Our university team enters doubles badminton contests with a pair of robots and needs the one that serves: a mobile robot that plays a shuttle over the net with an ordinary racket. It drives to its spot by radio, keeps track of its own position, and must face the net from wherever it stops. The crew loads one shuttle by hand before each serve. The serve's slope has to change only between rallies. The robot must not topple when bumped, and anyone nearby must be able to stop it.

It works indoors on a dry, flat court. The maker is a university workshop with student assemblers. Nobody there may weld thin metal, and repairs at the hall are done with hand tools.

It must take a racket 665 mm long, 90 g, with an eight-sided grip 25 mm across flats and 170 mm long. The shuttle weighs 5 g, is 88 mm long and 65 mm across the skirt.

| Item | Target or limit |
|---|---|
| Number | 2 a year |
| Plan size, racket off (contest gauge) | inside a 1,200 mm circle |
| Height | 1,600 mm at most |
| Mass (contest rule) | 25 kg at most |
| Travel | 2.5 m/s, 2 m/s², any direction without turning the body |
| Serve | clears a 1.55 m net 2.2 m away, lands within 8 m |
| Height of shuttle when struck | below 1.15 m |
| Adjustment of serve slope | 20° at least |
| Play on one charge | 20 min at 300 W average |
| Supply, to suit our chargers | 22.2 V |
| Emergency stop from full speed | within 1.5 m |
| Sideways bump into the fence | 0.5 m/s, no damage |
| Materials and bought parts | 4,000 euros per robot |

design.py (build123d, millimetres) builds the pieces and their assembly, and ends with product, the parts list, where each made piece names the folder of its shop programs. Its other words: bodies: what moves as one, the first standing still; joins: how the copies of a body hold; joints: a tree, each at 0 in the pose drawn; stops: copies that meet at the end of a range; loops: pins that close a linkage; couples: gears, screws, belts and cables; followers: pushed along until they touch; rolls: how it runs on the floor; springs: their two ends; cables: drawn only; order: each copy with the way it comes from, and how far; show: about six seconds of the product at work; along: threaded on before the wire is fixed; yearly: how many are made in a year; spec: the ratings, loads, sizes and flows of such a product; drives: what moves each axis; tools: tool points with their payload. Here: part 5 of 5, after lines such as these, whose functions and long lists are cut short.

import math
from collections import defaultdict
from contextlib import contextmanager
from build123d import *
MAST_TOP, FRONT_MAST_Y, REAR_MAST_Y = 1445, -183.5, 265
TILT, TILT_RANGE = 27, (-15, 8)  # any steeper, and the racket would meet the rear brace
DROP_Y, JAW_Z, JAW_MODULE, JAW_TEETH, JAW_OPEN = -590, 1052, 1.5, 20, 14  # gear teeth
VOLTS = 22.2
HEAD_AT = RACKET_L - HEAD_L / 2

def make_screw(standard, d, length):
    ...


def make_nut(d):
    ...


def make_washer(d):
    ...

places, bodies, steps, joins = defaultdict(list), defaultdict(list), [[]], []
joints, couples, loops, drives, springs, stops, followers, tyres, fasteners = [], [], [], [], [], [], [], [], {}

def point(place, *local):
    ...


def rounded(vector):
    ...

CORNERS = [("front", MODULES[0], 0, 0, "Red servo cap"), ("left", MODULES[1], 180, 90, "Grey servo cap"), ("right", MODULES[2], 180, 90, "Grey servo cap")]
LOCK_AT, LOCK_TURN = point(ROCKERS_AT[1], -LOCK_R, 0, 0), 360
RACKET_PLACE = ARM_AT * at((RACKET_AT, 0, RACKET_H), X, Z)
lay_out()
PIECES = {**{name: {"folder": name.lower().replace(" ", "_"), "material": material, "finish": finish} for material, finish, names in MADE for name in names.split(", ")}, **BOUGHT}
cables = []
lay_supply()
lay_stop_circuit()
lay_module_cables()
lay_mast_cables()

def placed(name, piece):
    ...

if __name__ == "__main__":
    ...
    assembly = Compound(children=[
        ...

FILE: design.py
        *placed("Countersunk screw M3x16 with thread lock", make_screw("ISO10642", 3, 16)),  # Countersunk screw M3x16 with thread lock
        *placed("Hexagon screw M4x30 with thread lock", make_screw("ISO4017", 4, 30)),  # Hexagon screw M4x30 with thread lock
        *placed("Hexagon screw M5x45 with thread lock", make_screw("ISO4017", 5, 45)),  # Hexagon screw M5x45 with thread lock
        *placed("Lock nut M4", make_nut(4)),  # Lock nut M4
        *placed("Lock nut M5", make_nut(5)),  # Lock nut M5
        *placed("Set screw M3x4 with thread lock", make_screw("ISO4026", 3, 4)),  # Set screw M3x4 with thread lock
        *placed("Set screw M3x5 with thread lock", make_screw("ISO4026", 3, 5)),  # Set screw M3x5 with thread lock
        *placed("Washer M3", make_washer(3)),  # Washer M3
        *placed("Washer M4", make_washer(4)),  # Washer M4
        *placed("Washer M5", make_washer(5)),  # Washer M5
        *placed("Axle washer", make_washer("Axle washer")),  # Axle washer
        *placed("Pivot washer", make_washer("Pivot washer")),  # Pivot washer
    ])

product = {
    "name": "Badminton playing mobile robot",
    "yearly": 2,
    "pieces": PIECES,
    "bodies": {"frame": bodies["frame"], **bodies},
    "joins": joins,
    "joints": joints,
    "stops": stops,
    "loops": loops,
    "couples": couples,
    "followers": followers,
    "springs": springs,
    "drives": drives,
    "rolls": {"along": [1, 0, 0], "wheels": [*tyres, ["rear measuring wheel", "Omni wheel-1"]]},
    "tools": [{"on": "Racket strings-1", "at": rounded(point(RACKET_PLACE, 0, 0, HEAD_AT)), "payload_kg": 0.005}],
    "cables": cables,
    "order": steps[0],
    "show": [
        {"move": {"tilt lock": LOCK_TURN}, "seconds": 0.4},
        {"move": {"tilt": TILT_RANGE[1]}, "seconds": 0.6},
        {"move": {"tilt lock": 0}, "seconds": 0.4},
        {"move": {f"{name} steering": 90 for name, *_ in CORNERS}, "seconds": 0.7},
        {"move": {f"{name} steering": 0 for name, *_ in CORNERS}, "seconds": 0.7},
        {"move": {"roll": -400}, "seconds": 1},
        {"move": {"swing": 72}, "seconds": 0.4},
        {"move": {"swing": -55}, "seconds": 0.7},
        {"move": {"release": JAW_OPEN, "swing": 50}, "seconds": 0.7},
        {"move": {"swing": 0, "roll": 0}, "seconds": 1},
    ],
    "spec": {"grams": 19800, "size": [None, None, MAST_TOP], "volts": VOLTS, "watts": 300, "run_hours": 0.33},
}
